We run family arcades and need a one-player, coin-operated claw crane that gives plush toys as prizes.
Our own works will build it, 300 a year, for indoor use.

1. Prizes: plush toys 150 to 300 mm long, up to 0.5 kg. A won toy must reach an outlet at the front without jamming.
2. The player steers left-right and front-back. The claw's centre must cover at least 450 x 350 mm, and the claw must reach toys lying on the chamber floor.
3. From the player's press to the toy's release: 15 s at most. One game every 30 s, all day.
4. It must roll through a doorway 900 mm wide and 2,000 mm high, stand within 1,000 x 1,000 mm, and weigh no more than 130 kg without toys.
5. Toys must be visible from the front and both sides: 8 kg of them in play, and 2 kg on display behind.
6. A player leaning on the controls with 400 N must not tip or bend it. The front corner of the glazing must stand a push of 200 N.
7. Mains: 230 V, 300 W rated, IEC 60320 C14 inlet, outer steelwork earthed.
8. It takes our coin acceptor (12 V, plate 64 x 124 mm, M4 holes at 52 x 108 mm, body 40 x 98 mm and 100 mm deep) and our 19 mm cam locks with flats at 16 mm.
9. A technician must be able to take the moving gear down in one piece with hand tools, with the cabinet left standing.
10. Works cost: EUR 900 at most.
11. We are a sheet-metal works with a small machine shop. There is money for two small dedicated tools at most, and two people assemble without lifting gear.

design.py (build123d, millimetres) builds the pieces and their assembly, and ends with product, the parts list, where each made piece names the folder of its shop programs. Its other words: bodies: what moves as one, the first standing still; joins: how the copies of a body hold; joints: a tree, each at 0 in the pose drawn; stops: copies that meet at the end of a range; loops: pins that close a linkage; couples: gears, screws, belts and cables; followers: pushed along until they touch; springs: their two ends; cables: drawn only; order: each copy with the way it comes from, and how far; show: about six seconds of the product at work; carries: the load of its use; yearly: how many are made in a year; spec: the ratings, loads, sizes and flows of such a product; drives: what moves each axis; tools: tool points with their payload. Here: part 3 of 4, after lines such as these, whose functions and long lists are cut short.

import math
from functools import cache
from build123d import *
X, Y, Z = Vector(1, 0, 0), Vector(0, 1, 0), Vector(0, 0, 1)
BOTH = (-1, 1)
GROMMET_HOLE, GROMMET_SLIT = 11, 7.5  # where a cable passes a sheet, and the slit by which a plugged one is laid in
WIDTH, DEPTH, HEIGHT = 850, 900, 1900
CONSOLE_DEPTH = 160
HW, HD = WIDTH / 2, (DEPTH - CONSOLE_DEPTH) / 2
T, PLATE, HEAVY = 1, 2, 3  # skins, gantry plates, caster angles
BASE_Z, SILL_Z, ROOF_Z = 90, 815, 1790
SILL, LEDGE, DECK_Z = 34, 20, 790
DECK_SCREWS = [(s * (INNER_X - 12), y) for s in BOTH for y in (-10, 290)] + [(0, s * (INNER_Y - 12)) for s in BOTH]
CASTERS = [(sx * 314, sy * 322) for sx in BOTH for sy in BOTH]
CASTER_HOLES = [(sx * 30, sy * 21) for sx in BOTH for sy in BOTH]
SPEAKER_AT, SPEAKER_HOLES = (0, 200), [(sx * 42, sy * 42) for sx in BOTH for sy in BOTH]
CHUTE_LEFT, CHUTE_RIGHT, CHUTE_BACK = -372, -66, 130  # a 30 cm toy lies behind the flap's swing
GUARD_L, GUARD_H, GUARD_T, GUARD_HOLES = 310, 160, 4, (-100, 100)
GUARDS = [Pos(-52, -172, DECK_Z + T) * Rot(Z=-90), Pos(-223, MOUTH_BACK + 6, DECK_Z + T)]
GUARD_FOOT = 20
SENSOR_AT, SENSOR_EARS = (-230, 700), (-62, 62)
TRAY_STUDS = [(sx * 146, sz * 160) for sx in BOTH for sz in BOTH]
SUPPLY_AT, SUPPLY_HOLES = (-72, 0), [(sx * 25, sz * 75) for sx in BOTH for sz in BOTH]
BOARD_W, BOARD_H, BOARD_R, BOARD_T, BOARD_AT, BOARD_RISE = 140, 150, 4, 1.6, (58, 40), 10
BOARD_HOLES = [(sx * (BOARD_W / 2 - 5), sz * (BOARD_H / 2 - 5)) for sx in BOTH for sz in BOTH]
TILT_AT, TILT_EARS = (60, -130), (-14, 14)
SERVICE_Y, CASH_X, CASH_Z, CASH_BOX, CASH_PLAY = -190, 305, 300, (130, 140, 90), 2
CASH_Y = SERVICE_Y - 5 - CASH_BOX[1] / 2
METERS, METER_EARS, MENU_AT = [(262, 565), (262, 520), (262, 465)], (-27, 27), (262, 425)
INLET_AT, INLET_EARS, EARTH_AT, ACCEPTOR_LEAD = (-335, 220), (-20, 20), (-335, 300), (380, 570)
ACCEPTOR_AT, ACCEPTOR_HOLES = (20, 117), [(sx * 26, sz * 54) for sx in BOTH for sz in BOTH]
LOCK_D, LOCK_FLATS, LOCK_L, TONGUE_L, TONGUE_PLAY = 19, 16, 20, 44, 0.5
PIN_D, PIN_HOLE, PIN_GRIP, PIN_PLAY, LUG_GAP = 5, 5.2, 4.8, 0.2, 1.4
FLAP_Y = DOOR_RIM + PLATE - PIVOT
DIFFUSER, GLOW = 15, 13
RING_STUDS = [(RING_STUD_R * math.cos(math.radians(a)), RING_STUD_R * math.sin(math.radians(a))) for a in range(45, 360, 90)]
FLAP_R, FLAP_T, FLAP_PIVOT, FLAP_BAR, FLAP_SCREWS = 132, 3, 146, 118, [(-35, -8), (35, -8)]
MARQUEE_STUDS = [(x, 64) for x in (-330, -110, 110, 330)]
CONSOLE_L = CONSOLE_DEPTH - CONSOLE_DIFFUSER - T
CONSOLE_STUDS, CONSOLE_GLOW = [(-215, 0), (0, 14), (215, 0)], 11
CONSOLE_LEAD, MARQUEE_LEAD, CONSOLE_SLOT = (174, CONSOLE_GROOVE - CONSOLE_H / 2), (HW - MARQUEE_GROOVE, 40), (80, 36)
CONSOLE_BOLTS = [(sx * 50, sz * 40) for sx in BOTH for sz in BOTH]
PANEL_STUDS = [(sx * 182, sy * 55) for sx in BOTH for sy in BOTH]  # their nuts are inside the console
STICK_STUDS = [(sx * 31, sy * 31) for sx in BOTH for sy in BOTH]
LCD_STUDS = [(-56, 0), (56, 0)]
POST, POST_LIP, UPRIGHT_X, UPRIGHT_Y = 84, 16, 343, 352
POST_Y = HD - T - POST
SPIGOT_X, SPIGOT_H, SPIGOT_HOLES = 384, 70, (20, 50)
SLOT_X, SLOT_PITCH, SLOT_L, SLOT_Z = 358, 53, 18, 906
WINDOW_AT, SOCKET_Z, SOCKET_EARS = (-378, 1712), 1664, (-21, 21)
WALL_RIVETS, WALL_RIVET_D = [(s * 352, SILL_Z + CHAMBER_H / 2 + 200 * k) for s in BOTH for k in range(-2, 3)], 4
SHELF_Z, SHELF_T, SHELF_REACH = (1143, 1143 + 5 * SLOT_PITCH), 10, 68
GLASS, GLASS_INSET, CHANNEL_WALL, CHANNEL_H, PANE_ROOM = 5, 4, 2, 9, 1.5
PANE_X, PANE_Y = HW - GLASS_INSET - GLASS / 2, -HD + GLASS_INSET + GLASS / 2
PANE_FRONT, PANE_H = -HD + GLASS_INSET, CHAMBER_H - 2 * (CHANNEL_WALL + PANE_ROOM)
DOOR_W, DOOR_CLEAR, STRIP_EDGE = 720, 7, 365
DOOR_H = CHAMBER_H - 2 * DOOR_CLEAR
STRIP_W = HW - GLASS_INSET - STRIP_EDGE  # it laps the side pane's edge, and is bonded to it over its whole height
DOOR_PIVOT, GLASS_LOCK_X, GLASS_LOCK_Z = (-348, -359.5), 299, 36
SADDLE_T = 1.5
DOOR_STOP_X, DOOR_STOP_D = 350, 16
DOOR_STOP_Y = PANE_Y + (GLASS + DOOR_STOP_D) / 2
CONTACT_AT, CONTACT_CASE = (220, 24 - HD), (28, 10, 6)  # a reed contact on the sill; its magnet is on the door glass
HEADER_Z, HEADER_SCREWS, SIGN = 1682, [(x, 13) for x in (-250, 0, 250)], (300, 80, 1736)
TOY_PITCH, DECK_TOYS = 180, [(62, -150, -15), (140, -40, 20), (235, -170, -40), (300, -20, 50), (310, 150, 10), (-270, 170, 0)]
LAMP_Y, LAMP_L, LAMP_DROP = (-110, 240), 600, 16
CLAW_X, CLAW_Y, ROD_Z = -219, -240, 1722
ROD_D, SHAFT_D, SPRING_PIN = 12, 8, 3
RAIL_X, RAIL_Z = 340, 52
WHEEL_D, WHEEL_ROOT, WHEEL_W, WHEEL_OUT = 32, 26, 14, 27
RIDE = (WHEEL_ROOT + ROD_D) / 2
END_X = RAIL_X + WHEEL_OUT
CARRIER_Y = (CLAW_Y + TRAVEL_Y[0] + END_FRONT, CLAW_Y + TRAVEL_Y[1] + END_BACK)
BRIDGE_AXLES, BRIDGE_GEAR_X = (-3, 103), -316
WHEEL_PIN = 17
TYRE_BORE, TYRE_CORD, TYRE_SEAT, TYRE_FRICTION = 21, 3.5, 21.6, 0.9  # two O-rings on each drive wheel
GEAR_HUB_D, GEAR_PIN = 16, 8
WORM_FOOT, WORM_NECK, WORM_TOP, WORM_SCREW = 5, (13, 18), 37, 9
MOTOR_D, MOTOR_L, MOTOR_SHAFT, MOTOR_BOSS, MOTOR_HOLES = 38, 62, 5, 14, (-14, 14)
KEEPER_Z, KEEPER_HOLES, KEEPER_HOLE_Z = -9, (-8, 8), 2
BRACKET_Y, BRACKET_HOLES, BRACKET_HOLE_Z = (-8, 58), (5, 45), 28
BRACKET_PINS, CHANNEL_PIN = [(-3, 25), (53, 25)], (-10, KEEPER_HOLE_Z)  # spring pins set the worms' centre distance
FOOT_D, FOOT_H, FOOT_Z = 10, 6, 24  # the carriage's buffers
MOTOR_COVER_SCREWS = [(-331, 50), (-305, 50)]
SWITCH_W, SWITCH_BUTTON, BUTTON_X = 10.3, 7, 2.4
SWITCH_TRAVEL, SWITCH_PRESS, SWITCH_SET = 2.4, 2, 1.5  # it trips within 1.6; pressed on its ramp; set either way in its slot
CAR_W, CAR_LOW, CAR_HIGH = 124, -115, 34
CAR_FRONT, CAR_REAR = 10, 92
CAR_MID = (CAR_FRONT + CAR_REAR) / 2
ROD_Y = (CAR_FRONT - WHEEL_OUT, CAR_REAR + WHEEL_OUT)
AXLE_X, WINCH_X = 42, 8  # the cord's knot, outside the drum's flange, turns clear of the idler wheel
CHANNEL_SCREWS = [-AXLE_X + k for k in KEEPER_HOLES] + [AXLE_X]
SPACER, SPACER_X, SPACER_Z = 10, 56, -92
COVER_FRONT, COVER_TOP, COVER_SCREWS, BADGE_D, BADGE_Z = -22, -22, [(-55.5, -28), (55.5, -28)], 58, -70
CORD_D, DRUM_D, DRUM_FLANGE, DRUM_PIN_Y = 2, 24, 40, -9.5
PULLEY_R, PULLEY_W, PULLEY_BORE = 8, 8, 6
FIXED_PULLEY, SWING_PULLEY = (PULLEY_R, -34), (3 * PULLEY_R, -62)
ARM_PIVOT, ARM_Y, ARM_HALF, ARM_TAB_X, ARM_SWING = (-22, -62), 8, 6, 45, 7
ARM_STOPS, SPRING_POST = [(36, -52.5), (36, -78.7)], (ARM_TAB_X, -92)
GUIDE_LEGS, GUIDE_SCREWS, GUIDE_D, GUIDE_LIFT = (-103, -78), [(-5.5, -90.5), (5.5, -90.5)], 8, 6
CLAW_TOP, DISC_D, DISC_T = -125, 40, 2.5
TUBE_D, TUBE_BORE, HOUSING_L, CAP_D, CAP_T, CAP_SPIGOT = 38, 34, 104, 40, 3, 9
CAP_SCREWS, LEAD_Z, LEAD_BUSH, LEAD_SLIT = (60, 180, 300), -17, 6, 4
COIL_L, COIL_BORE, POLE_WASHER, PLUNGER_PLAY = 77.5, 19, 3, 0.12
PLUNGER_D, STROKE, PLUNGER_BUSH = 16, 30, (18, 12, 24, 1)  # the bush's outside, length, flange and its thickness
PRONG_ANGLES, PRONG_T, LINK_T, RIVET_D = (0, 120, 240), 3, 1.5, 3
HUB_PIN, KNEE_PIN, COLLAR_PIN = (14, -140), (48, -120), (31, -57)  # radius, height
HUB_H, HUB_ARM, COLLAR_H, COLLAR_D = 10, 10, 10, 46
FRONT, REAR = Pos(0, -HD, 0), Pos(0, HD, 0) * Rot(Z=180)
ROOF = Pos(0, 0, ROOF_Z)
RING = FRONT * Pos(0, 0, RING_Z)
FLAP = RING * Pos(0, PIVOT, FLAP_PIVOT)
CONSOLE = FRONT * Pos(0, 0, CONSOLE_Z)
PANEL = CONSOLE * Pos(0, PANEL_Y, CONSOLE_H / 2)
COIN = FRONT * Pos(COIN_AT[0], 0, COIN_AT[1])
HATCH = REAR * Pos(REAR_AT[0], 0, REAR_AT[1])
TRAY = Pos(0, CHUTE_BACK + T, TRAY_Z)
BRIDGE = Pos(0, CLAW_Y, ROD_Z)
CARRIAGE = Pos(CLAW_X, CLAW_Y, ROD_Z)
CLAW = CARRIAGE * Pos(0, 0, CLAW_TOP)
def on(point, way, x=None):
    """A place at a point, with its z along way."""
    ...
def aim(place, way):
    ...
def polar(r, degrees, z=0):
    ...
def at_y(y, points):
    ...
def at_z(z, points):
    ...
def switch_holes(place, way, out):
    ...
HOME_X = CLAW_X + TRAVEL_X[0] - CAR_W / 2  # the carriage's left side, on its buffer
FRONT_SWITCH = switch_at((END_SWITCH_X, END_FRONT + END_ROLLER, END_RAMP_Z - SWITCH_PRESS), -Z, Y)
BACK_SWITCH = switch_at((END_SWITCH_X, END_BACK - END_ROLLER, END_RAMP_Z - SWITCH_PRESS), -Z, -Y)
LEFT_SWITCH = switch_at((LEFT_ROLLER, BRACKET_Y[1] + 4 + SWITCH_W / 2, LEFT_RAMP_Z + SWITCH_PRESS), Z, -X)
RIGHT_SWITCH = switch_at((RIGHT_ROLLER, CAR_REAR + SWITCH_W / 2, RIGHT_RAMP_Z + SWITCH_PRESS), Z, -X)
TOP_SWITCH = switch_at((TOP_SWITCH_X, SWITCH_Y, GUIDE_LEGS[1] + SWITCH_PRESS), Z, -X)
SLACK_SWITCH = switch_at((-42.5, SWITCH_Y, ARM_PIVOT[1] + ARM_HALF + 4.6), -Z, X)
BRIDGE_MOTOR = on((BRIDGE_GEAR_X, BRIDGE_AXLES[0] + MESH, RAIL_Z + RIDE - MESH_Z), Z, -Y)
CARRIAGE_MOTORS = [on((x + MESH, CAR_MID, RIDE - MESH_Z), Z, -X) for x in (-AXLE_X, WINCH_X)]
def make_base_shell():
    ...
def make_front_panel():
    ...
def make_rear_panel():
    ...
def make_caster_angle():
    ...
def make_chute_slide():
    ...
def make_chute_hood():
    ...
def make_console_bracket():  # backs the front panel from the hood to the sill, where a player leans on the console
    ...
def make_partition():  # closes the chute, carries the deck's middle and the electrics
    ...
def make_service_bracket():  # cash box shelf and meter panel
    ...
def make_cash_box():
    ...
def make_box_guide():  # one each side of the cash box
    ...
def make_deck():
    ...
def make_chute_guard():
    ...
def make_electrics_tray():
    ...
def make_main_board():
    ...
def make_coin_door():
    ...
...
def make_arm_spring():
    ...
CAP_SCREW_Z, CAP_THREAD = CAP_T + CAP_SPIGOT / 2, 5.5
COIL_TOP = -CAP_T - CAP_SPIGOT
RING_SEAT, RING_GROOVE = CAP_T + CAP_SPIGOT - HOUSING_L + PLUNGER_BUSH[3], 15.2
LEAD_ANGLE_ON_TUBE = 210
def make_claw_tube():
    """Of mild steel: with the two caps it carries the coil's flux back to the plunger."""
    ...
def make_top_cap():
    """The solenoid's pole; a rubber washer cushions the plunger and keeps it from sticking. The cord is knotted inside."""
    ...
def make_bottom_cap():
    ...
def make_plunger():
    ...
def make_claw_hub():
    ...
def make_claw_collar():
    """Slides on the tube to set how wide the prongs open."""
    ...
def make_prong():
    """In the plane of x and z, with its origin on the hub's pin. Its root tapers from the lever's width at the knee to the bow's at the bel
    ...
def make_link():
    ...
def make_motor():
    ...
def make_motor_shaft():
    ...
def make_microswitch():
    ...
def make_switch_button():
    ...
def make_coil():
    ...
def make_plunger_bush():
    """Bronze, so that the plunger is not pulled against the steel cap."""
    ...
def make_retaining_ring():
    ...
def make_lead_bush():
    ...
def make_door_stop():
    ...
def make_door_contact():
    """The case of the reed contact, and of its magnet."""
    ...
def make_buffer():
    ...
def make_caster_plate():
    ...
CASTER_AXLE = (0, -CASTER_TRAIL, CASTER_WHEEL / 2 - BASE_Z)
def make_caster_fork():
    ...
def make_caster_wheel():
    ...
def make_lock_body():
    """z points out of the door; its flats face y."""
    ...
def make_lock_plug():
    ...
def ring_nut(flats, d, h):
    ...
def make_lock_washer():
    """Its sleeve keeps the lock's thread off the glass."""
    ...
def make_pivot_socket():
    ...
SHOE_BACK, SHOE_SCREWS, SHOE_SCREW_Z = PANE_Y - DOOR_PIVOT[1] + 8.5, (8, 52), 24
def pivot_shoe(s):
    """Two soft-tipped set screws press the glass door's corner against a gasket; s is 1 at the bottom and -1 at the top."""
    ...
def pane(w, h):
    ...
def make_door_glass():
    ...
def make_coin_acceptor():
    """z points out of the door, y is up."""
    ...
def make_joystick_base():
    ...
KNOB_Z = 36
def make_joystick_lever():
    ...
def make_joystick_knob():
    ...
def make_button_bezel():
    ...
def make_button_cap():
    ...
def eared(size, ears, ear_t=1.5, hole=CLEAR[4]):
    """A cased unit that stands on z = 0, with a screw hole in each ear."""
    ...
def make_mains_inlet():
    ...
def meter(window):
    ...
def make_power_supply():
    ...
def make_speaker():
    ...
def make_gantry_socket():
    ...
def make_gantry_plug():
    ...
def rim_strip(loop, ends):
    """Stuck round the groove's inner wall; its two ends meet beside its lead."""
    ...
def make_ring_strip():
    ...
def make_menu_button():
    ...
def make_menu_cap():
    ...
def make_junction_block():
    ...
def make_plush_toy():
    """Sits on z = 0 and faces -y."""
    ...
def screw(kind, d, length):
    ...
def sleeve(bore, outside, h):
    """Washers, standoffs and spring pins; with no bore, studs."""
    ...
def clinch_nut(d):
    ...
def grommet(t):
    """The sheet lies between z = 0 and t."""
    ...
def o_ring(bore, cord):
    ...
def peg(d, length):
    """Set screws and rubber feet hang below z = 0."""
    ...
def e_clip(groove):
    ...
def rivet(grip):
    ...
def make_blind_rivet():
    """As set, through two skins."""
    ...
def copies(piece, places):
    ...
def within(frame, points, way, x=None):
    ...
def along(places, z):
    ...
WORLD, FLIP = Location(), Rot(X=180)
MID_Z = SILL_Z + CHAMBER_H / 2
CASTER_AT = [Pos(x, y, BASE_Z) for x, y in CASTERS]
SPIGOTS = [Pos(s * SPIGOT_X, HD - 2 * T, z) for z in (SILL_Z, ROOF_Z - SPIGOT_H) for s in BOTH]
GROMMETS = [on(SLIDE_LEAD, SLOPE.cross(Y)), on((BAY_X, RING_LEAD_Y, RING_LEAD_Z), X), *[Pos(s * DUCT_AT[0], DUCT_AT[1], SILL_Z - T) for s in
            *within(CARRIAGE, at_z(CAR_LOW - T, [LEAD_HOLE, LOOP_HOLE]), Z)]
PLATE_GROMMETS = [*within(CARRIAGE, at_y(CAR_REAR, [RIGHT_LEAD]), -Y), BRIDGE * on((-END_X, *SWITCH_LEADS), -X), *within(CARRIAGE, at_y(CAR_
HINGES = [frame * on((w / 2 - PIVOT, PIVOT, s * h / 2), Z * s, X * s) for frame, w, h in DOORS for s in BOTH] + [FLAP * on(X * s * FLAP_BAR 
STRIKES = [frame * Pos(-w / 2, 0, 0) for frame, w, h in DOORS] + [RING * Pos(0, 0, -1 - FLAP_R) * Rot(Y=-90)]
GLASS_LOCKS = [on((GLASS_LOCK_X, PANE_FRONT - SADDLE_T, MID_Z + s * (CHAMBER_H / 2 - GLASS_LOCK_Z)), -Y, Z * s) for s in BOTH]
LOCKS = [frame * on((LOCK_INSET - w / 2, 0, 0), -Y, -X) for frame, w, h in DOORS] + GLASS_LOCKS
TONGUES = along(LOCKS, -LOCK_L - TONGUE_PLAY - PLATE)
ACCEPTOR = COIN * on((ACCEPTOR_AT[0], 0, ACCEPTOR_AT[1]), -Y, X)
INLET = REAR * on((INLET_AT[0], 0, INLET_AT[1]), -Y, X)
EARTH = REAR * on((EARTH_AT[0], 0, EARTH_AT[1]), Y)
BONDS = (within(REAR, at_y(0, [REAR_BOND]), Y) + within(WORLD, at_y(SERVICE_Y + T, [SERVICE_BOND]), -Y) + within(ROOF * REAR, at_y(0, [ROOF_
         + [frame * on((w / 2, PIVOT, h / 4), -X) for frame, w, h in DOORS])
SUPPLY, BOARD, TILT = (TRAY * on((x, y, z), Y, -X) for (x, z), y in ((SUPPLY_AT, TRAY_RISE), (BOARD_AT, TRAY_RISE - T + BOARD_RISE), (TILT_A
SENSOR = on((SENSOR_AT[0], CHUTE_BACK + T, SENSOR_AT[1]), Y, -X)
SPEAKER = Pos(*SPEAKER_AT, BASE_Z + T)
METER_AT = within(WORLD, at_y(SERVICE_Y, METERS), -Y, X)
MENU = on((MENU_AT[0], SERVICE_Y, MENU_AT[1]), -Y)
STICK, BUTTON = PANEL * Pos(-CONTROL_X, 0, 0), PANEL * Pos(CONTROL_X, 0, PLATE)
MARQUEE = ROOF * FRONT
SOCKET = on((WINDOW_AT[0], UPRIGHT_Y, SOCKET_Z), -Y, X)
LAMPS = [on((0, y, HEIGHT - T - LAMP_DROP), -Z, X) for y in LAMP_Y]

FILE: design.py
SIDE_Y, SIDE_PANE_L = POST_Y - SIDE_CHANNEL_L / 2, math.floor(POST_Y - CHANNEL_WALL - PANE_ROOM - PANE_FRONT - GLASS)
EDGES = [(SILL_Z, Z), (ROOF_Z, -Z)]
DOOR_STOPS = [on((DOOR_STOP_X, DOOR_STOP_Y, z), way) for z, way in EDGES]
TOYS = [Pos(s * k * TOY_PITCH, HD - 44, z + SHELF_T) for z, s in zip(SHELF_Z, (1, -1)) for k in (-1.5, -0.5, 0.5, 1.5)] + [Pos(x, y, DECK_Z + T) * Rot(Z=a) for x, y, a in DECK_TOYS]

RAIL_Y, RAIL_HEIGHT, BRIDGE_AXLE_Z = sum(CARRIER_Y) / 2, ROD_Z + RAIL_Z, RAIL_Z + RIDE
RAIL_ENDS = [on((s * RAIL_X, y, RAIL_HEIGHT), way) for s in BOTH for y, way in zip(CARRIER_Y, (Y, -Y))]
FACES = [(CAR_FRONT, -Y), (CAR_REAR, Y)]
MOTORS = [BRIDGE * BRIDGE_MOTOR] + [CARRIAGE * m for m in CARRIAGE_MOTORS]
GEARS = [BRIDGE * on((BRIDGE_GEAR_X, BRIDGE_AXLES[0], BRIDGE_AXLE_Z), X, Y)] + within(CARRIAGE, [(x, CAR_MID, RIDE) for x in (-AXLE_X, WINCH_X)], Y, X)
WINCH = CARRIAGE * on((WINCH_X, 0, RIDE), Y, X)
DRIVE_WHEELS = [BRIDGE * on((s * RAIL_X, BRIDGE_AXLES[0], BRIDGE_AXLE_Z), X * s, Y) for s in BOTH] + [CARRIAGE * on((-AXLE_X, y, RIDE), Y * s, X) for y, s in zip(ROD_Y, (1, -1))]
WHEEL_STUDS = [BRIDGE * on((s * END_X, BRIDGE_AXLES[1], BRIDGE_AXLE_Z), X * -s) for s in BOTH] + [CARRIAGE * on((AXLE_X, y, RIDE), way) for y, way in FACES]
BUSHES = [BRIDGE * on((s * END_X, BRIDGE_AXLES[0], BRIDGE_AXLE_Z), X * -s) for s in BOTH] + [CARRIAGE * on((x, y, RIDE), way) for y, way in FACES for x in (-AXLE_X, WINCH_X)]
KEEPERS = [BRIDGE * Pos(END_X, KEEPER_Y, RAIL_Z) * Rot(Z=90), CARRIAGE * Pos(-AXLE_X, CAR_FRONT, 0) * Rot(Z=180), CARRIAGE * Pos(-AXLE_X, CAR_REAR, 0)]
SWITCHES = [(BRIDGE, FRONT_SWITCH, -X), (BRIDGE, BACK_SWITCH, -X), (BRIDGE, LEFT_SWITCH, Y), (CARRIAGE, TOP_SWITCH, -Y), (CARRIAGE, SLACK_SWITCH, -Y), (CARRIAGE, RIGHT_SWITCH, Y)]
PRESSED = [SWITCH_PRESS, 0, SWITCH_PRESS, SWITCH_PRESS, 0, 0]
JUNCTIONS = [BRIDGE * BRIDGE_JUNCTION, CARRIAGE * CARRIAGE_JUNCTION]
SWITCH_AT = [frame * place for frame, place, way in SWITCHES]
LONG_STUDS = within(CARRIAGE, at_y(CAR_FRONT, [FIXED_PULLEY]), -Y)
SHORT_STUDS = within(CARRIAGE, at_y(CAR_FRONT, [ARM_PIVOT]) + at_y(ARM_Y - PLATE, [SWING_PULLEY]) + at_y(CAR_FRONT, [SPRING_POST]), -Y)
PULLEYS = along(LONG_STUDS, LONG_SHOULDER + PULLEY_W / 2 + 0.15) + along(SHORT_STUDS[1:2], SHORT_SHOULDER + PULLEY_W / 2 + 0.15)
ARM_SPRING_AT = CARRIAGE * Pos(ARM_TAB_X, ARM_SPRING_Y, ARM_TAB_Z - PLATE - ARM_SPRING[4])
GUIDE_SPRING_AT = CLAW * Pos(0, 0, DISC_T)
PRONGS = [CLAW * Rot(Z=a) for a in PRONG_ANGLES]
LINK_Y, LINK_GRIP = (PRONG_T + LINK_T) / 2 + 0.15, 6.5
LINK_WAY = (COLLAR_PIN[0] - KNEE_PIN[0], 0, COLLAR_PIN[1] - KNEE_PIN[1])


def across(places, z, length):
    """Spring pins through the hubs at these places."""
    return [place * on((0, -length / 2, z), Y) for place in places]


def behind(places, t):
    return [place * Pos(0, 0, -t) * FLIP for place in places]


def nut_plate_at(frame, place, way):
    a, b = switch_holes(place, way, -SWITCH_W / 2 - PLATE)
    return frame * on((a + b) / 2, -way, b - a)


def rivets(pin, grip):
    return [prong * on((pin[0], grip / 2, pin[1]), Y) for prong in PRONGS]


if __name__ == "__main__":
    tapper, m3x6, m4_nut = screw("TAPPING", 3.5, 9.5), screw("ISO7045", 3, 6), ring_nut(7, 4, 3.2)
    m3x8, m3_button, m5_button = screw("ISO7045", 3, 8), screw("ISO7380", 3, 6), screw("ISO7380", 5, 8)
    assembly = Compound(children=[
        WORLD * make_base_shell(),  # Base shell-1
        FRONT * make_front_panel(),  # Front panel-1
        REAR * make_rear_panel(),  # Rear panel-1
        *copies(make_caster_angle(), [Rot(Z=a) * Pos(CASTERS[-1][0], 0, BASE_Z + T) for a in (180, 0)]),  # Caster angle
        WORLD * make_chute_slide(),  # Chute slide-1
        WORLD * make_chute_hood(),  # Chute hood-1
        Pos(0, CHUTE_BACK, 0) * make_partition(),  # Partition-1
        FRONT * make_console_bracket(),  # Console bracket-1
        WORLD * make_service_bracket(),  # Service bracket-1
        *copies(make_hinge_lug(), along(HINGES, LUG_GAP)),  # Hinge lug
        *copies(make_door_strike(), STRIKES),  # Door strike
        *copies(make_post_spigot(), SPIGOTS),  # Post spigot
        *copies(clinch_nut(5), [s * on((0, -PLATE, z), -Y) for s in SPIGOTS for z in SPIGOT_HOLES] + within(CONSOLE, at_y(-PLATE, CONSOLE_BOLTS), -Y)),  # Clinch nut
        *copies(grommet(T), GROMMETS),  # Grommet
        *copies(grommet(PLATE), PLATE_GROMMETS),  # Plate grommet
        *copies(make_caster_plate(), CASTER_AT),  # Caster plate
        *copies(make_caster_fork(), CASTER_AT),  # Caster fork
        *copies(make_caster_wheel(), [c * on(CASTER_AXLE, X) for c in CASTER_AT]),  # Caster wheel
        *copies(screw("ISO4762", 6, 12), [p for c in CASTER_AT for p in within(c, at_z(-2.5, CASTER_HOLES), -Z)]),  # Caster bolt
        *copies(clinch_nut(6), [p for c in CASTER_AT for p in within(c, at_z(T + HEAVY, CASTER_HOLES), Z)]),  # Caster nut

        SPEAKER * make_speaker(),  # Speaker-1
        *copies(sleeve(0, 4, 10), within(SPEAKER, at_z(-T, SPEAKER_HOLES), Z)),  # Speaker stud
        *copies(m4_nut, within(SPEAKER, at_z(1.5, SPEAKER_HOLES), Z)),  # Speaker nut
        INLET * make_mains_inlet(),  # Mains inlet-1
        *copies(tapper, within(INLET, [(x, 0, 3) for x in INLET_EARS], Z)),  # Inlet screw
        EARTH * sleeve(0, 4, 12),  # Earth stud-1
        *copies(m4_nut, along([EARTH], T)),  # Earth nut
        *copies(sleeve(0, 4, 10), BONDS),  # Bond stud
        *copies(m4_nut, along(BONDS, T)),  # Bond nut
        TRAY * make_electrics_tray(),  # Electrics tray-1
        *copies(sleeve(0, 4, 10), within(TRAY, at_y(-T, TRAY_STUDS), Y) + within(SENSOR, [(x, 0, -T) for x in SENSOR_EARS], Z)),  # Partition stud
        *copies(m4_nut, within(TRAY, at_y(T, TRAY_STUDS), Y) + within(SENSOR, [(x, 0, 1.5) for x in SENSOR_EARS], Z)),  # Partition nut
        SUPPLY * make_power_supply(),  # Power supply-1
        *copies(screw("ISO7045", 4, 6), within(SUPPLY, at_z(-T, SUPPLY_HOLES), -Z)),  # Supply screw
        *copies(sleeve(3, 4.2, BOARD_RISE), within(BOARD, at_z(-BOARD_RISE, BOARD_HOLES), Z)),  # Standoff
        BOARD * make_main_board(),  # Main board-1
        *copies(m3x6, within(BOARD, at_z(BOARD_T, BOARD_HOLES), Z)),  # Board screw
        TILT * eared((16, 50, 14), TILT_EARS, hole=4),  # Tilt switch-1
        *copies(tapper, within(TILT, [(x, 0, 1.5) for x in TILT_EARS], Z)),  # Tilt screw
        SENSOR * eared((110, 45, 16), SENSOR_EARS),  # Prize sensor-1
        *copies(meter((28, 8)), METER_AT[:2]),  # Counter
        METER_AT[2] * meter((34, 18)),  # Voltmeter-1
        *copies(tapper, [p for m in METER_AT for p in within(m, [(x, 0, 3) for x in METER_EARS], Z)]),  # Meter screw
        MENU * make_menu_button(),  # Menu button-1
        MENU * make_menu_cap(),  # Menu cap-1
        *copies(ring_nut(14, 12, 3), behind([MENU], T)),  # Menu nut
        Pos(CASH_X, CASH_Y, CASH_Z) * Rot(X=90) * make_cash_box(),  # Cash box-1
        *copies(make_box_guide(), [Pos(CASH_X, CASH_Y, CASH_Z) * Rot(Z=a) * Pos(CASH_BOX[0] / 2 + CASH_PLAY, 0, 0) for a in (180, 0)]),  # Box guide

        COIN * make_coin_door(),  # Coin door-1
        HATCH * make_rear_door(),  # Rear door-1
        FLAP * make_flap_bar(),  # Flap bar-1
        FLAP * make_prize_flap(),  # Prize flap-1
        *copies(tapper, within(FLAP, at_y(FLAP_Y + FLAP_T, FLAP_SCREWS), Y)),  # Flap screw
        *copies(make_hinge_pin(), along(HINGES, -T - PIN_PLAY)),  # Hinge pin
        *copies(sleeve(5.3, 10, 1), along(HINGES, PIN_PLAY)),  # Hinge washer
        *copies(e_clip(4), along(HINGES, PIN_GRIP - T - PIN_PLAY)),  # Hinge clip
        *copies(make_lock_body(), LOCKS),  # Lock body
        *copies(make_lock_plug(), LOCKS),  # Lock plug
        *copies(ring_nut(22, LOCK_D, 4), behind(LOCKS[:2], T) + behind(GLASS_LOCKS, SADDLE_T + GLASS + 1.5)),  # Lock nut
        *copies(make_lock_tongue(), TONGUES),  # Lock tongue
        *copies(screw("ISO7045", 4, 8), behind(TONGUES, 0)),  # Tongue screw
        *copies(make_lock_plate(), along(GLASS_LOCKS, -SADDLE_T)),  # Lock plate
        *copies(make_lock_washer(), behind(GLASS_LOCKS, SADDLE_T + GLASS)),  # Lock washer
        ACCEPTOR * make_coin_acceptor(),  # Coin acceptor-1
        *copies(screw("ISO7380", 4, 10), within(ACCEPTOR, at_z(3, ACCEPTOR_HOLES), Z)),  # Acceptor screw

        *copies(m4_nut, within(ACCEPTOR, at_z(-T, ACCEPTOR_HOLES), -Z)),  # Acceptor nut

        RING * make_ring_diffuser(),  # Ring diffuser-1
        RING * Pos(0, -DIFFUSER, 0) * make_ring_face(),  # Ring face-1
        *copies(make_ring_strip(), [RING * on((0, 0, 0), -Y, X * s) for s in BOTH]),  # Ring LED strip
        *copies(sleeve(0, 4, 20), within(RING, at_y(-DIFFUSER, RING_STUDS), Y)),  # Ring stud
        *copies(m4_nut, within(RING, at_y(T, RING_STUDS), Y)),  # Ring nut
        CONSOLE * make_console_shell(),  # Console shell-1
        CONSOLE * make_console_back(),  # Console back-1
        CONSOLE * Pos(0, T - CONSOLE_L, 0) * make_console_front(),  # Console front-1
        CONSOLE * Pos(0, -CONSOLE_L, 0) * make_console_diffuser(),  # Console diffuser-1
        CONSOLE * Pos(0, T - CONSOLE_DEPTH, 0) * make_console_face(),  # Console face-1
        CONSOLE * Pos(0, -CONSOLE_L, 0) * rim_strip(console_loop, (CONSOLE_LEAD[0] + 6, CONSOLE_LEAD[1])),  # Console LED strip-1
        *copies(sleeve(0, 4, 20), within(CONSOLE, at_y(T - CONSOLE_DEPTH, CONSOLE_STUDS), Y)),  # Console stud
        *copies(m4_nut, within(CONSOLE, at_y(T - CONSOLE_L, CONSOLE_STUDS), Y)),  # Console nut
        *copies(m5_button, within(CONSOLE, at_y(T + PLATE, CONSOLE_BOLTS), Y)),  # Console bolt
        PANEL * make_control_panel(),  # Control panel-1
        *copies(sleeve(0, 4, 10), within(STICK, at_z(0, STICK_STUDS), -Z) + within(PANEL, at_z(0, LCD_STUDS + PANEL_STUDS), -Z)),  # Panel stud
        *copies(m4_nut, within(STICK, at_z(-2, STICK_STUDS), -Z) + within(PANEL, at_z(-1.5, LCD_STUDS) + at_z(-T, PANEL_STUDS), -Z)),  # Panel nut
        STICK * make_joystick_base(),  # Joystick base-1
        STICK * make_joystick_lever(),  # Joystick lever-1
        STICK * Pos(0, 0, KNOB_Z) * make_joystick_knob(),  # Joystick knob-1
        PANEL * FLIP * eared((96, 46, 10), [x for x, y in LCD_STUDS]),  # LCD-1
        BUTTON * make_button_bezel(),  # Button bezel-1
        BUTTON * make_button_cap(),  # Button cap-1
        *copies(ring_nut(30, 24, 6), behind([BUTTON], PLATE)),  # Button nut

        Pos(0, 0, DECK_Z) * make_deck(),  # Deck-1
        *copies(tapper, within(WORLD, at_z(DECK_Z + T, DECK_SCREWS), Z)),  # Deck screw
        *copies(make_chute_guard(), GUARDS),  # Chute guard
        *copies(tapper, [g * Pos(x, GUARD_FOOT, GUARD_T) for g in GUARDS for x in GUARD_HOLES]),  # Guard screw
        *copies(make_post(), [Pos(-HW, HD - T, MID_Z), Pos(HW, HD - T, MID_Z) * Rot(Y=180)]),  # Post
        WORLD * make_left_upright(),  # Left upright-1
        WORLD * make_right_upright(),  # Right upright-1
        *copies(m5_button, [s * on((0, T, z), Y) for s in SPIGOTS for z in SPIGOT_HOLES]),  # Post screw
        Pos(0, HD, 0) * make_rear_wall(),  # Rear wall-1
        *copies(make_blind_rivet(), within(WORLD, at_y(HD, WALL_RIVETS), Y)),  # Wall rivet
        SOCKET * make_gantry_socket(),  # Gantry socket-1
        SOCKET * make_gantry_plug(),  # Gantry plug-1
        *copies(tapper, within(SOCKET, [(x, 0, 1.5) for x in SOCKET_EARS], Z)),  # Socket screw
        *copies(make_left_shelf_bracket(), [Pos(-SLOT_X, UPRIGHT_Y, z) for z in SHELF_Z]),  # Left shelf bracket
        *copies(make_right_shelf_bracket(), [Pos(SLOT_X, UPRIGHT_Y, z) for z in SHELF_Z]),  # Right shelf bracket
        *copies(make_shelf(), [Pos(0, UPRIGHT_Y, z) for z in SHELF_Z]),  # Shelf
        *copies(make_side_channel(), [on((s * PANE_X, SIDE_Y, z), way, Y) for s in BOTH for z, way in EDGES]),  # Side channel
        *copies(make_post_channel(), [on((s * PANE_X, POST_Y, MID_Z), -Y, Z) for s in BOTH]),  # Post channel
        *copies(make_strip_channel(), [on((s * (STRIP_EDGE + STRIP_CHANNEL_L / 2), PANE_Y, z), way, X) for s in BOTH for z, way in EDGES]),  # Strip channel
        *copies(pane(SIDE_PANE_L, PANE_H), [Pos(s * PANE_X, PANE_FRONT + GLASS + SIDE_PANE_L / 2, MID_Z) * Rot(Z=90) for s in BOTH]),  # Side pane
        *copies(pane(STRIP_W, PANE_H), [Pos(s * (STRIP_EDGE + STRIP_W / 2), PANE_Y, MID_Z) for s in BOTH]),  # Front strip
        *copies(make_side_header(), [Pos(s * (PANE_X - GLASS / 2 - 1), SIDE_Y, HEADER_Z + SIDE_HEADER_H / 2) for s in BOTH]),  # Side header
        Pos(0, PANE_Y, MID_Z) * make_door_glass(),  # Door glass-1
        *copies(make_pivot_socket(), [on((*DOOR_PIVOT, z), way) for z, way in EDGES]),  # Pivot socket
        Pos(*DOOR_PIVOT, SILL_Z) * pivot_shoe(1),  # Lower pivot shoe-1
        Pos(*DOOR_PIVOT, ROOF_Z) * pivot_shoe(-1),  # Upper pivot shoe-1
        *copies(peg(5, 6), [Pos(*DOOR_PIVOT, z) * on((x, SHOE_BACK, way.Z * SHOE_SCREW_Z), Y) for z, way in EDGES for x in SHOE_SCREWS]),  # Shoe screw
        *copies(make_door_stop(), DOOR_STOPS),  # Door stop
        *copies(tapper, along(DOOR_STOPS, 4)),  # Stop screw
        Pos(CONTACT_AT[0], CONTACT_AT[1], SILL_Z) * make_door_contact(),  # Door contact-1
        on((CONTACT_AT[0], PANE_FRONT + GLASS, SILL_Z + 14), Y, X) * make_door_contact(),  # Door magnet-1
        *copies(make_plush_toy(), TOYS[::2]),  # Pink toy
        *copies(make_plush_toy(), TOYS[1::2]),  # Blue toy

        ROOF * make_roof_shell(),  # Roof shell-1
        MARQUEE * make_roof_front(),  # Roof front-1
        ROOF * REAR * make_roof_back(),  # Roof back-1
        Pos(0, CARRIER_Y[0], ROOF_Z) * make_rail_carrier(),  # Rail carrier-1
        Pos(0, CARRIER_Y[1], ROOF_Z) * make_rear_rail_carrier(),  # Rear rail carrier-1
        *copies(make_lamp_rail(), [Pos(0, y, HEIGHT - T) for y in LAMP_Y]),  # Lamp rail
        *copies(eared((LAMP_L - 30, 18, 10), (7 - LAMP_L / 2, LAMP_L / 2 - 7), hole=4), LAMPS),  # LED bar
        *copies(tapper, [lamp * Pos(s * (LAMP_L / 2 - 7), 0, 1.5) for lamp in LAMPS for s in BOTH]),  # Lamp screw
        MARQUEE * make_marquee_diffuser(),  # Marquee diffuser-1
        MARQUEE * Pos(0, -DIFFUSER, 0) * make_marquee_face(),  # Marquee face-1
        MARQUEE * rim_strip(marquee_loop, (MARQUEE_LEAD[0], MARQUEE_LEAD[1] - 6)),  # Marquee LED strip-1
        *copies(sleeve(0, 4, 20), within(MARQUEE, at_y(-DIFFUSER, MARQUEE_STUDS), Y)),  # Marquee stud
        *copies(m4_nut, within(MARQUEE, at_y(T, MARQUEE_STUDS), Y)),  # Marquee nut
        MARQUEE * Pos(0, SILL, 0) * make_header(),  # Header-1
        FRONT * Pos(0, SILL, SIGN[2]) * make_sign(),  # Sign-1
        *copies(tapper, within(MARQUEE, at_y(SILL + 3, HEADER_SCREWS), Y)),  # Header screw

        *copies(make_rail(), [on((s * RAIL_X, RAIL_Y, RAIL_HEIGHT), Y) for s in BOTH]),  # Rail
        *copies(make_buffer(), RAIL_ENDS),  # Rail buffer
        *copies(screw("ISO7380", 6, 12), behind(RAIL_ENDS, PLATE)),  # Rail screw
        BRIDGE * Pos(-END_X, 0, 0) * make_left_end_plate(),  # Left end plate-1
        BRIDGE * Pos(END_X, 0, 0) * make_right_end_plate(),  # Right end plate-1
        *copies(make_cross_rod(), within(BRIDGE, [(0, y, 0) for y in ROD_Y], X)),  # Cross rod
        *copies(screw("ISO7380", 6, 12), [BRIDGE * on((s * (END_X + PLATE), y, 0), X * s) for s in BOTH for y in ROD_Y]),  # Rod screw
        BRIDGE * on((0, BRIDGE_AXLES[0], BRIDGE_AXLE_Z), X, Y) * make_bridge_shaft(),  # Bridge shaft-1
        BRIDGE * make_motor_bracket(),  # Motor bracket-1
        *copies(screw("ISO7045", 4, 8), within(BRIDGE, [(-END_X - PLATE, y, BRACKET_HOLE_Z) for y in BRACKET_HOLES], -X)),  # Bracket screw
        *copies(clinch_nut(4), within(BRIDGE, [(PLATE - END_X, y, BRACKET_HOLE_Z) for y in BRACKET_HOLES], X)),  # Bracket nut
        BRIDGE * make_motor_cover(),  # Motor cover-1
        *copies(m3x8, within(BRIDGE, at_z(MOTOR_COVER_AT.Z - COVER_EAR, MOTOR_COVER_SCREWS), -Z)),  # Motor cover screw
        *copies(clinch_nut(3), within(BRIDGE, at_z(MOTOR_COVER_AT.Z + PLATE, MOTOR_COVER_SCREWS), Z)),  # Cover nut
        *copies(peg(FOOT_D, FOOT_H), [BRIDGE * on((x, CAR_MID, FOOT_Z), way) for x, way in ((END_X, X), (HOME_X - FOOT_H, -X))]),  # Carriage buffer
        *copies(sleeve(1.8, SPRING_PIN, 6), within(BRIDGE, [(-END_X - PLATE, y, z) for y, z in BRACKET_PINS], X) + [CARRIAGE * on(at_y(y, [CHANNEL_PIN])[0], -way) for y, way in FACES]),  # Dowel pin
        *copies(make_junction_block(), JUNCTIONS),  # Junction block
        *copies(m3x6, [p for j in JUNCTIONS for p in within(j, at_z(-PLATE, JUNCTION_HOLES), -Z)]),  # Junction screw
        *copies(make_motor(), MOTORS),  # Motor
        *copies(make_motor_shaft(), MOTORS),  # Motor shaft
        *copies(m3x6, [m * Pos(0, k, PLATE) for m in MOTORS for k in MOTOR_HOLES]),  # Motor screw
        *copies(make_worm(), MOTORS),  # Worm
        *copies(peg(3, 4), [m * on((6, 0, WORM_SCREW), X) for m in MOTORS]),  # Worm screw
        *copies(make_worm_wheel(), GEARS),  # Worm wheel
        *copies(sleeve(1.8, SPRING_PIN, 16), across(GEARS, GEAR_PIN, 16) + across([WINCH], DRUM_PIN_Y, 16)),  # Hub pin
        *copies(make_drive_wheel(), DRIVE_WHEELS),  # Drive wheel
        *copies(o_ring(TYRE_BORE, TYRE_CORD), [wheel * Pos(0, 0, s * TYRE_CORD) for wheel in DRIVE_WHEELS for s in BOTH]),  # Tyre
        *copies(sleeve(1.8, SPRING_PIN, 20), across(DRIVE_WHEELS, WHEEL_PIN, 20)),  # Wheel pin
        *copies(make_shaft_bush(), BUSHES),  # Shaft bush
        *copies(make_wheel_stud(), WHEEL_STUDS),  # Wheel stud
        *copies(screw("ISO7380", 5, 10), behind(WHEEL_STUDS, PLATE)),  # Wheel stud screw
        *copies(make_idler_wheel(), along(WHEEL_STUDS, WHEEL_OUT)),  # Idler wheel
        *copies(e_clip(6), along(WHEEL_STUDS, WHEEL_SHOULDER + WHEEL_W + 0.3) + along([WINCH], WINCH_CLIP) + along([CARRIAGE], GUIDE_LEGS[1] + PLATE)),  # Large clip
        *copies(make_keeper(), KEEPERS),  # Keeper
        *copies(m3x8, [p for k in KEEPERS for p in within(k, [(x, PLATE, KEEPER_HOLE_Z) for x in KEEPER_HOLES], Y)]),  # Keeper screw
        *copies(clinch_nut(3), within(KEEPERS[0], [(x, -PLATE, KEEPER_HOLE_Z) for x in KEEPER_HOLES], -Y)),  # Keeper nut
        *copies(make_microswitch(), SWITCH_AT),  # Microswitch
        *copies(make_switch_button(), [place * Pos(0, -pressed, 0) for place, pressed in zip(SWITCH_AT, PRESSED)]),  # Switch button
        *copies(make_nut_plate(), [nut_plate_at(*switch) for switch in SWITCHES]),  # Nut plate
        *copies(screw("ISO7045", 3, 16), [p for frame, place, way in SWITCHES for p in within(frame, switch_holes(place, way, SWITCH_W / 2), way)]),  # Switch screw

        CARRIAGE * make_carriage_front_plate(),  # Carriage front plate-1
        CARRIAGE * make_carriage_rear_plate(),  # Carriage rear plate-1
        CARRIAGE * make_motor_channel(),  # Motor channel-1
        *copies(clinch_nut(3), [CARRIAGE * on(Vector(x, y, KEEPER_HOLE_Z) - way * 2 * PLATE, -way) for y, way in FACES for x in CHANNEL_SCREWS]),  # Channel nut
        *copies(clinch_nut(3), within(CARRIAGE, at_y(CAR_FRONT + PLATE, GUIDE_SCREWS + COVER_SCREWS), Y)),  # Plate nut
        *copies(clinch_nut(4), within(CARRIAGE, at_y(CAR_FRONT + PLATE, ARM_STOPS), Y)),  # Stop nut
        *copies(make_spacer(), within(CARRIAGE, [(s * SPACER_X, CAR_MID, SPACER_Z) for s in BOTH], Y, X)),  # Spacer
        *copies(m3x6, [p for y, way in FACES for p in within(CARRIAGE, at_y(y, [(-SPACER_X, SPACER_Z), (SPACER_X, SPACER_Z), (AXLE_X, KEEPER_HOLE_Z)]), way)]),  # Plate screw
        CARRIAGE * on((-AXLE_X, 0, RIDE), Y, X) * make_carriage_axle(),  # Carriage axle-1
        WINCH * make_winch_shaft(),  # Winch shaft-1
        WINCH * make_drum(),  # Drum-1
        *copies(make_long_stud(), LONG_STUDS),  # Long stud
        *copies(make_short_stud(), SHORT_STUDS),  # Short stud
        *copies(m3x6, behind(LONG_STUDS + SHORT_STUDS, PLATE)),  # Stud screw
        *copies(make_pulley(), PULLEYS),  # Pulley
        *copies(e_clip(4), along(LONG_STUDS, LONG_SHOULDER + PULLEY_W + 0.3) + along(SHORT_STUDS[:2], SHORT_SHOULDER + PULLEY_W + 0.3)),  # Small clip
        CARRIAGE * make_swing_arm(),  # Swing arm-1
        SHORT_STUDS[0] * Pos(0, 0, SHORT_SHOULDER) * make_arm_hub(),  # Arm hub-1
        *copies(screw("ISO4762", 4, 5), within(CARRIAGE, at_y(CAR_FRONT, ARM_STOPS), -Y)),  # Arm stop
        ARM_SPRING_AT * make_arm_spring(),  # Arm spring-1
        CARRIAGE * make_guide_bracket(),  # Guide bracket-1
        *copies(m3x6, within(CARRIAGE, at_y(CAR_FRONT - PLATE, GUIDE_SCREWS), -Y)),  # Guide screw
        CLAW * make_cord_guide(),  # Cord guide-1
        CARRIAGE * Pos(0, 0, GUIDE_LEGS[1]) * make_guide_striker(),  # Guide striker-1
        GUIDE_SPRING_AT * make_guide_spring(),  # Guide spring-1
        CARRIAGE * make_belly_cover(),  # Belly cover-1
        CARRIAGE * make_side_cover(),  # Side cover-1
        *copies(m3_button, [CARRIAGE * on((s * CAR_W / 2, CAR_MID + y, SPACER_Z), X * s) for s in BOTH for y in SPACER_HOLES]),  # Belly screw
        CARRIAGE * make_front_cover(),  # Front cover-1
        *copies(m3x8, within(CARRIAGE, at_y(CAR_FRONT - COVER_EAR, COVER_SCREWS), -Y)),  # Cover screw
        CARRIAGE * on((0, COVER_FRONT, BADGE_Z), -Y) * make_badge(),  # Badge-1

        CLAW * make_claw_tube(),  # Claw tube-1
        CLAW * make_top_cap(),  # Top cap-1
        CLAW * Pos(0, 0, -HOUSING_L) * FLIP * make_bottom_cap(),  # Bottom cap-1
        *copies(m3_button, [CLAW * on(polar(TUBE_D / 2, a, z), polar(1, a)) for z in (-CAP_SCREW_Z, CAP_SCREW_Z - HOUSING_L) for a in CAP_SCREWS]),  # Cap screw
        CLAW * Pos(0, 0, RING_SEAT) * make_coil(),  # Coil-1
        CLAW * Pos(0, 0, (COIL_TOP + RING_SEAT + COIL_L) / 2) * o_ring(TUBE_BORE - 4, 2),  # Coil cushion-1
        CLAW * Pos(0, 0, COIL_TOP - POLE_WASHER) * sleeve(8, PLUNGER_D, POLE_WASHER),  # Pole washer-1
        CLAW * Pos(0, 0, RING_SEAT) * make_plunger_bush(),  # Plunger bush-1
        CLAW * on(polar(TUBE_D / 2, LEAD_ANGLE_ON_TUBE, LEAD_Z), polar(1, LEAD_ANGLE_ON_TUBE)) * make_lead_bush(),  # Lead bush-1
        CLAW * make_plunger(),  # Plunger-1
        CLAW * Pos(0, 0, RING_SEAT) * make_retaining_ring(),  # Retaining ring-1
        CLAW * Pos(0, 0, HUB_PIN[1]) * make_claw_hub(),  # Claw hub-1
        CLAW * Pos(0, 0, HUB_PIN[1] - HUB_H / 2) * FLIP * screw("ISO7380", 6, 20),  # Hub screw-1
        CLAW * Pos(0, 0, COLLAR_PIN[1]) * make_claw_collar(),  # Claw collar-1
        *copies(peg(3, 4), [CLAW * on(polar(TUBE_D / 2 + 4, a, COLLAR_PIN[1]), polar(1, a)) for a in CAP_SCREWS]),  # Collar screw
        *copies(make_prong(), [p * Pos(HUB_PIN[0], 0, HUB_PIN[1]) for p in PRONGS]),  # Prong
        *copies(make_link(), [p * on(((KNEE_PIN[0] + COLLAR_PIN[0]) / 2, s * LINK_Y, (KNEE_PIN[1] + COLLAR_PIN[1]) / 2), Y, LINK_WAY) for p in PRONGS for s in BOTH]),  # Link
        *copies(rivet(HUB_ARM), rivets(HUB_PIN, HUB_ARM)),  # Hub rivet
        *copies(rivet(LINK_GRIP), rivets(COLLAR_PIN, LINK_GRIP) + rivets(KNEE_PIN, LINK_GRIP)),  # Link rivet
    ])


# ---------------------------------------------------------------- product

STEEL, MILD, STRONG = "steel DC01", "mild steel S235", "structural steel S355"
FREE, STAINLESS, ACETAL = "free-cutting steel 11SMnPb30", "stainless steel 304", "acetal (POM)"
WHITE, GREY, BLUE, ZINC = "#d9dee4 paint", "#75797d paint", "#1463e0 paint", "zinc steel"


def made(material, finish, *names):
    return {name: {"folder": name.lower().replace(" ", "_"), "material": material, "finish": finish} for name in names}


def stock(size, *names):
    return {name: {"bought": size} for name in names}


def unit(name, finish, material, grams, threads=()):
    return {"bought": name, "finish": finish, "material": material, "grams": grams, **({"threads": list(threads)} if threads else {})}


def thread(male, d, pitch, start, end):
    return {"male": male, "d": d, "pitch": pitch, "from": list(start), "to": list(end)}


def n(name, *numbers):
    """Copies by number; n("Rail", 1, 2)."""
    return [f"{name}-{k}" for k in numbers]


def upto(name, last, first=1):
    return n(name, *range(first, last + 1))


def one(*names):
    return [f"{name}-1" for name in names]


def put(names, way=None, travel=30, path=None):
    step = {"put": [names] if isinstance(names, str) else names}
    if path:
        return {**step, "path": [list(move) for move in path]}
    return {**step, "from": list(way), "travel": travel} if way else step


def sprung_on(names):
    return {"put": names, "in_place": "opened"}


def group(name, *steps):
    return {"group": name, "steps": list(steps)}


def hinge(name, parent, child, place, way=Z, **more):
    return {"name": name, "type": "hinge", "on": parent, "moves": child, "at": list(place.position), "axis": list(aim(place, way)), **more}


def slide(name, parent, child, place, way, span, **more):
    return {"name": name, "type": "slide", "on": parent, "moves": child, "at": list(place.position), "axis": list(aim(place, way)), "range": list(span), **more}


def joined(kind, first, *others):
    return [[first, other, kind] for other in others]


CASTER, LOCK, PIVOT_HINGE = "swivel caster 63 mm with brake, 60 kg", f"cam lock {LOCK_D} x {LOCK_L}", "pivot hinge set for 5 mm glass doors"
MOTOR, SWITCH = "brushed DC motor 38 mm on ball bearings, 24 V 0.8 A 3600 rpm", "V3 microswitch with short roller lever, 1 N, 5 A 250 V"
JOYSTICK, PUSH, PANEL_PUSH = "arcade joystick with four microswitches", "arcade push button with microswitch and 12 V LED", "panel push button M12, 1 A"

PIECES = {
    **made(STEEL, WHITE, "Base shell", "Front panel", "Rear panel", "Caster angle", "Chute slide", "Chute hood", "Partition", "Service bracket", "Console bracket",
           "Post spigot", "Coin door", "Rear door", "Flap bar", "Console shell", "Console back", "Console front", "Deck", "Post", "Left upright", "Right upright",
           "Left shelf bracket", "Right shelf bracket", "Roof shell", "Roof front", "Roof back", "Rail carrier", "Rear rail carrier", "Lamp rail", "Box guide"),
    **made(MILD, WHITE, "Hinge lug", "Door strike"),
    **made(STEEL, GREY, "Marquee face", "Console face"),
    **made(STEEL, "#a9b4c2 paint", "Ring face"),
    **made(STEEL, BLUE, "Rear wall", "Control panel"),
    **made(STEEL, "black paint", "Belly cover", "Lock plate"),
    **made("galvanised steel DX51D", ZINC, "Electrics tray", "Cash box"),
    **made(MILD, ZINC, "Left end plate", "Right end plate", "Motor bracket", "Nut plate", "Carriage front plate", "Carriage rear plate", "Motor channel", "Guide bracket"),
    **made(STRONG, ZINC, "Lock tongue", "Keeper", "Swing arm"),
    **made("acrylic", "clear", "Chute guard", "Shelf"),
    **made("acrylic", "#0a6fd6 plastic", "Prize flap"),
    **made("acrylic", "#8ffcff plastic", "Ring diffuser", "Marquee diffuser"),
    **made("acrylic", "white plastic", "Console diffuser", "Sign"),
    **made("acrylic", "#0b7bf5 plastic", "Header", "Side header"),
    **made("acrylic", "#3b7be0 plastic", "Badge"),
    **made("PVC", "white plastic", "Side channel", "Post channel", "Strip channel"),
    **made("ABS", "#12151f plastic", "Front cover", "Motor cover"),
    **made(ACETAL, "white plastic", "Drive wheel", "Idler wheel", "Shaft bush", "Pulley", "Drum", "Worm wheel"),
    **made("steel C45", "chrome", "Rail", "Cross rod"),
    **made(STAINLESS, STAINLESS, "Bridge shaft", "Claw hub", "Claw collar", "Prong", "Link", "Side cover", "Guide striker"),
    **made(MILD, "chrome", "Claw tube"),
    **made(FREE, ZINC, "Hinge pin", "Carriage axle", "Winch shaft", "Wheel stud", "Long stud", "Short stud", "Spacer"),
    **made(FREE, "chrome", "Top cap", "Bottom cap", "Plunger", "Cord guide"),
    **made("steel C45", "blackened steel", "Worm"),
    **made("brass C360", "brass", "Arm hub"),
    **made(STAINLESS, STAINLESS, "Arm spring", "Guide spring"),
    **made("FR4", "green plastic", "Main board"),
    **stock("TAPPING 3.5x9.5", "Stop screw", "Inlet screw", "Tilt screw", "Meter screw", "Flap screw", "Deck screw", "Guard screw", "Socket screw", "Lamp screw", "Header screw"),
    **stock("ISO4032 M4", "Earth nut", "Bond nut", "Speaker nut", "Partition nut", "Acceptor nut", "Ring nut", "Console nut", "Panel nut", "Marquee nut"),
    **stock("ISO7045 M3x6", "Board screw", "Motor screw", "Plate screw", "Stud screw", "Guide screw", "Junction screw"),
    **stock("ISO7045 M3x8", "Keeper screw", "Cover screw", "Motor cover screw"), **stock("ISO7045 M3x16", "Switch screw"),
    **stock("ISO7045 M4x6", "Supply screw"), **stock("ISO7045 M4x8", "Tongue screw", "Bracket screw"),
    **stock("ISO7380 M3x6", "Belly screw", "Cap screw"), **stock("ISO7380 M4x10", "Acceptor screw"),
    **stock("ISO7380 M5x8", "Console bolt", "Post screw"), **stock("ISO7380 M5x10", "Wheel stud screw"),
    **stock("ISO7380 M6x12", "Rail screw", "Rod screw"), **stock("ISO7380 M6x20", "Hub screw"),
    **stock("ISO4762 M6x12", "Caster bolt"), **stock("ISO4762 M4x5", "Arm stop"), **stock("ISO4026 M3x4", "Worm screw", "Collar screw"),
    **stock("STUD M4x10", "Partition stud", "Bond stud", "Speaker stud"), **stock("STUD M4x12", "Earth stud"),
    "Shoe screw": unit("nylon-tipped set screw M5 x 6", ZINC, "steel", 0.7, [thread(True, 5, 0.8, (0, 0, 0), (0, 0, -6))]),
    **{name: unit(f"capacitor-discharge weld stud M4 x {length}", "copper", "steel", length / 10, [thread(True, 4, 0.7, (0, 0, 1.5), (0, 0, length))])
       for name, length in (("Panel stud", 10), ("Console stud", 20), ("Ring stud", 20), ("Marquee stud", 20))},
    **stock("CLINCH M3", "Channel nut", "Keeper nut", "Plate nut", "Cover nut"), **stock("CLINCH M4", "Bracket nut", "Stop nut"), **stock("CLINCH M5", "Clinch nut"), **stock("CLINCH M6", "Caster nut"),
    **stock("ORING 21x3.5", "Tyre"), **stock("ORING 30x2", "Coil cushion"),
    **stock("STANDOFF M3x10", "Standoff"), **stock("NYLON M5", "Hinge washer"), **stock(f"FOOT {FOOT_D}x{FOOT_H}", "Carriage buffer"),
    **stock("DIN6799 4", "Hinge clip", "Small clip"), **stock("DIN6799 6", "Large clip"),
    **stock(f"RIVET 3x{HUB_ARM}", "Hub rivet"), **stock(f"RIVET 3x{LINK_GRIP}", "Link rivet"),
    "Hub pin": unit("spring pin ISO 8752 3 x 16", "blackened steel", "spring steel", 0.6),
    "Dowel pin": unit("spring pin ISO 8752 3 x 6", "blackened steel", "spring steel", 0.2),
    "Wall rivet": {**unit("blind rivet ISO 15979 4 x 6", ZINC, "steel", 0.9), "set": True},
    "Wheel pin": unit("spring pin ISO 8752 3 x 20", "blackened steel", "spring steel", 0.7),
    **{name: unit(f"open grommet for an {GROMMET_HOLE} mm hole in {t} mm sheet", "black rubber", "rubber", 0.3) for name, t in (("Grommet", T), ("Plate grommet", PLATE))},
    "Rail buffer": unit("rubber buffer 25 x 25 for a 12 mm rod", "#3a3f48 rubber", "rubber", 11),
    "Caster plate": unit(CASTER, ZINC, "steel", 150), "Caster fork": unit(CASTER, "#2b3f4e paint", "steel", 170), "Caster wheel": unit(CASTER, "#24130f plastic", "PA6", 100),
    "Lock body": unit(LOCK, "chrome", "zinc", 24, [thread(True, LOCK_D, 1, (0, 0, 0), (0, 0, -LOCK_L))]),
    "Lock plug": unit(LOCK, "chrome", "zinc", 15, [thread(False, 4, 0.7, (0, 0, -LOCK_L - 2.3), (0, 0, -LOCK_L + 8))]),
    "Lock nut": unit("lock nut M19 x 1", ZINC, "steel", 4, [thread(False, LOCK_D, 1, (0, 0, 0), (0, 0, 4))]),
    "Lock washer": unit("nylon shoulder washer 19 x 28 x 1.5 for a 21 mm hole", "white plastic", "PA6", 0.8),
    "Pivot socket": unit(PIVOT_HINGE, "white plastic", "PA6", 1),

    **{name: unit(PIVOT_HINGE, "#b9c2cc paint", "aluminium", 80, [thread(False, 5, 0.8, (x, SHOE_BACK, s * SHOE_SCREW_Z), (x, SHOE_BACK - 6, s * SHOE_SCREW_Z)) for x in SHOE_SCREWS])
       for name, s in (("Lower pivot shoe", 1), ("Upper pivot shoe", -1))},
    **{name: {**unit("plush toy 21 cm", colour, "foam", 110), "prop": True} for name, colour in (("Pink toy", "#ff6fc4 fabric"), ("Blue toy", "#1430c8 fabric"))},
    "Side pane": unit(f"toughened glass {SIDE_PANE_L} x {PANE_H:g} x {GLASS}", "clear", "glass", 7770),
    "Front strip": unit(f"toughened glass {STRIP_W:g} x {PANE_H:g} x {GLASS}", "clear", "glass", 680),
    "Door glass": unit(f"toughened glass {DOOR_W} x {DOOR_H} x {GLASS}, two lock holes", "clear", "glass", 8640),
    "Motor": unit(MOTOR, ZINC, "steel", 260, [thread(False, 3, 0.5, (0, y, 0), (0, y, -6)) for y in MOTOR_HOLES]),
    "Motor shaft": unit(MOTOR, "steel", "steel", 8),
    "Microswitch": unit(SWITCH, "black plastic", "PBT-GF30 V0", 6), "Switch button": unit(SWITCH, "red plastic", "PBT-GF30 V0", 0.1),
    "Coil": unit("solenoid coil 48 V 20 ohm, class F, 30% duty at 36 V, with 120 C thermal cut-out and 150 C thermal fuse in the winding", "copper", "copper", 180),
    "Plunger bush": unit("flanged bronze bush 16 x 18 x 12", "bronze", "phosphor bronze", 7),
    "Retaining ring": unit("plain snap ring for a 16 mm shaft", "blackened steel", "spring steel", 0.7),
    "Pole washer": unit(f"silicone rubber washer 8 x {PLUNGER_D} x {POLE_WASHER}, 70 Shore A", "black rubber", "silicone", 0.5),
    "Lead bush": unit("strain relief bush for a 3.6 mm lead", "black rubber", "rubber", 0.2),
    "Door stop": unit("rubber bumper 16 x 12 with a steel washer", "#d9dee4 rubber", "rubber", 3),
    "Door contact": unit("reed contact for steel frames, 12 V 0.5 A, closed by its magnet, lead from its base", "white plastic", "ABS", 4),
    "Door magnet": unit("cased magnet for the reed contact", "white plastic", "ABS", 6),
    "Coin acceptor": unit("comparing coin acceptor 12 V", "#3a3634 paint", "zinc", 330),
    "Joystick base": unit(JOYSTICK, "black plastic", "PA6", 130),
    "Joystick lever": unit(JOYSTICK, "chrome", "steel", 40, [thread(True, 6, 1, (0, 0, KNOB_Z), (0, 0, KNOB_Z + 9))]),
    "Joystick knob": unit("clear joystick ball top 40 mm, M6", "#b9c4ff plastic", "acrylic", 40, [thread(False, 6, 1, (0, 0, 0), (0, 0, 12))]),
    "Button bezel": unit(PUSH, "#ff2a9d plastic", "PC", 45, [thread(True, 24, 2, (0, 0, 0), (0, 0, -26))]), "Button cap": unit(PUSH, "#5a3cf0 plastic", "PC", 12),
    "Button nut": unit("push button nut M24 x 2", "black plastic", "PA6", 3, [thread(False, 24, 2, (0, 0, 0), (0, 0, 6))]),
    "Menu button": unit(PANEL_PUSH, "black plastic", "PA6", 3.5, [thread(True, 12, 0.75, (0, 0, 0), (0, 0, -12))]), "Menu cap": unit(PANEL_PUSH, "red plastic", "PA6", 0.5),
    "Menu nut": unit("panel nut M12 x 0.75", ZINC, "steel", 1.3, [thread(False, 12, 0.75, (0, 0, 0), (0, 0, 3))]),
    "Junction block": unit("junction block with latching plugs and cable clamps, 16 ways, 5 A", "white plastic", "PA6 V0", 14, [thread(False, 3, 0.5, (x, y, 0), (x, y, 6)) for x, y in JUNCTION_HOLES]),
    "LCD": unit("LCD module 5 V, I2C", "#3d4f7a plastic", "FR4", 50),
    "Power supply": unit("enclosed crane power supply 230 V to 48 V, 350 W", "aluminium", "aluminium", 950, [thread(False, 4, 0.7, (x, y, 0), (x, y, 7)) for x, y in SUPPLY_HOLES]),
    "Mains inlet": unit("IEC C14 inlet with filter, two-pole switch and 5 A slow fuse", "black plastic", "PA6-GF30 V0", 90),
    "Speaker": unit("speaker 4 inch 8 ohm 5 W", "black paint", "steel", 280),
    "Prize sensor": unit("optical prize sensor 12 V", "black plastic", "ABS", 60),
    "Tilt switch": unit("cased pendulum tilt switch", "black plastic", "ABS", 25),
    "Counter": unit("impulse counter 12 V", "black plastic", "ABS", 50), "Voltmeter": unit("panel voltmeter 50 V", "black plastic", "ABS", 35),
    "Gantry socket": unit("keyed socket, 16 ways, 5 A", "white plastic", "PA6 V0", 12), "Gantry plug": unit("keyed latching plug, 16 ways, 5 A", "white plastic", "PA6 V0", 12),
    "LED bar": unit("LED bar 24 V 9 W", "white plastic", "aluminium", 110),
    "Marquee LED strip": unit("self-adhesive LED strip 24 V 12 W", "white plastic", "silicone", 35),
    "Console LED strip": unit("self-adhesive LED strip 24 V 8 W", "white plastic", "silicone", 22),
    "Ring LED strip": unit("self-adhesive side-bending LED strip 24 V 3 W", "white plastic", "silicone", 10),
}

SWITCH_NAMES = ["front switch", "back switch", "left switch", "top switch", "bottom switch", "right switch"]
LOCK_NAMES = ["coin lock", "rear lock", "lower lock", "upper lock"]
TOY_NAMES = [f"{('Pink', 'Blue')[k % 2]} toy-{k // 2 + 1}" for k in range(len(TOYS))]
MOTOR_NAMES = ["bridge motor", "carriage motor", "hoist motor"]

BODIES = {
    "frame": one("Base shell"),
    "bridge": one("Left end plate", "Right end plate", "Motor bracket", "Motor cover", "Motor", "Keeper", "Junction block") + upto("Carriage buffer", 2) + upto("Dowel pin", 2) + upto("Cross rod", 2) + upto("Rod screw", 4) + upto("Bracket screw", 2)
    + upto("Motor cover screw", 2) + upto("Motor screw", 2) + upto("Shaft bush", 2) + upto("Wheel stud", 2) + upto("Wheel stud screw", 2) + upto("Large clip", 2) + upto("Keeper screw", 2)
    + upto("Microswitch", 3) + upto("Switch screw", 6) + ["Plate grommet-2"] + upto("Nut plate", 3) + upto("Bracket nut", 2) + upto("Cover nut", 2) + upto("Keeper nut", 2) + upto("Junction screw", 2),
    "bridge axle": one("Bridge shaft", "Worm wheel", "Hub pin") + n("Drive wheel", 1, 2) + n("Wheel pin", 1, 2) + upto("Tyre", 4),
    "carriage": one("Carriage front plate", "Carriage rear plate", "Motor channel", "Short stud", "Guide bracket", "Belly cover", "Side cover", "Front cover", "Badge", "Arm spring", "Guide spring") + n("Motor", 2, 3)
    + upto("Motor screw", 6, 3) + upto("Shaft bush", 6, 3) + n("Wheel stud", 3, 4) + n("Wheel stud screw", 3, 4) + n("Large clip", 3, 4) + n("Keeper", 2, 3) + upto("Keeper screw", 6, 3)
    + n("Microswitch", 4, 5, 6) + upto("Switch screw", 12, 7) + n("Dowel pin", 3, 4) + upto("Spacer", 2) + upto("Plate screw", 6) + ["Long stud-1", "Short stud-3"] + n("Stud screw", 1, 2, 4) + upto("Small clip", 2)
    + upto("Arm stop", 2) + upto("Guide screw", 2) + upto("Belly screw", 4) + upto("Cover screw", 2) + ["Junction block-2"] + n("Grommet", 6, 7) + n("Plate grommet", 1, 3, 4)
    + n("Nut plate", 4, 5, 6) + upto("Channel nut", 6) + upto("Plate nut", 4) + upto("Stop nut", 2) + n("Junction screw", 3, 4),
    "carriage axle": ["Carriage axle-1", "Worm wheel-2", "Hub pin-2"] + n("Drive wheel", 3, 4) + n("Wheel pin", 3, 4) + upto("Tyre", 8, 5),
    "drum": ["Winch shaft-1", "Drum-1", "Worm wheel-3", "Hub pin-3", "Hub pin-4", "Large clip-5"],
    **{name: [f"Motor shaft-{k}", f"Worm-{k}", f"Worm screw-{k}"] for k, name in enumerate(MOTOR_NAMES, 1)},
    **{f"idler {k}": n("Idler wheel", k) for k in range(1, 5)},
    "swing arm": ["Swing arm-1", "Arm hub-1", "Short stud-2", "Stud screw-3", "Small clip-3"],
    "fixed pulley": ["Pulley-1"], "swing pulley": ["Pulley-2"],
    "cord guide": ["Cord guide-1", "Guide striker-1", "Large clip-6"],
    **{name: n("Switch button", k) for k, name in enumerate(SWITCH_NAMES, 1)},
    "claw": one("Claw tube", "Top cap", "Bottom cap", "Coil", "Coil cushion", "Pole washer", "Plunger bush", "Lead bush", "Claw collar") + upto("Cap screw", 6) + upto("Collar screw", 3),
    "plunger": one("Plunger", "Retaining ring", "Claw hub", "Hub screw") + upto("Hub rivet", 3),
    **{f"prong {k}": n("Prong", k) for k in (1, 2, 3)},
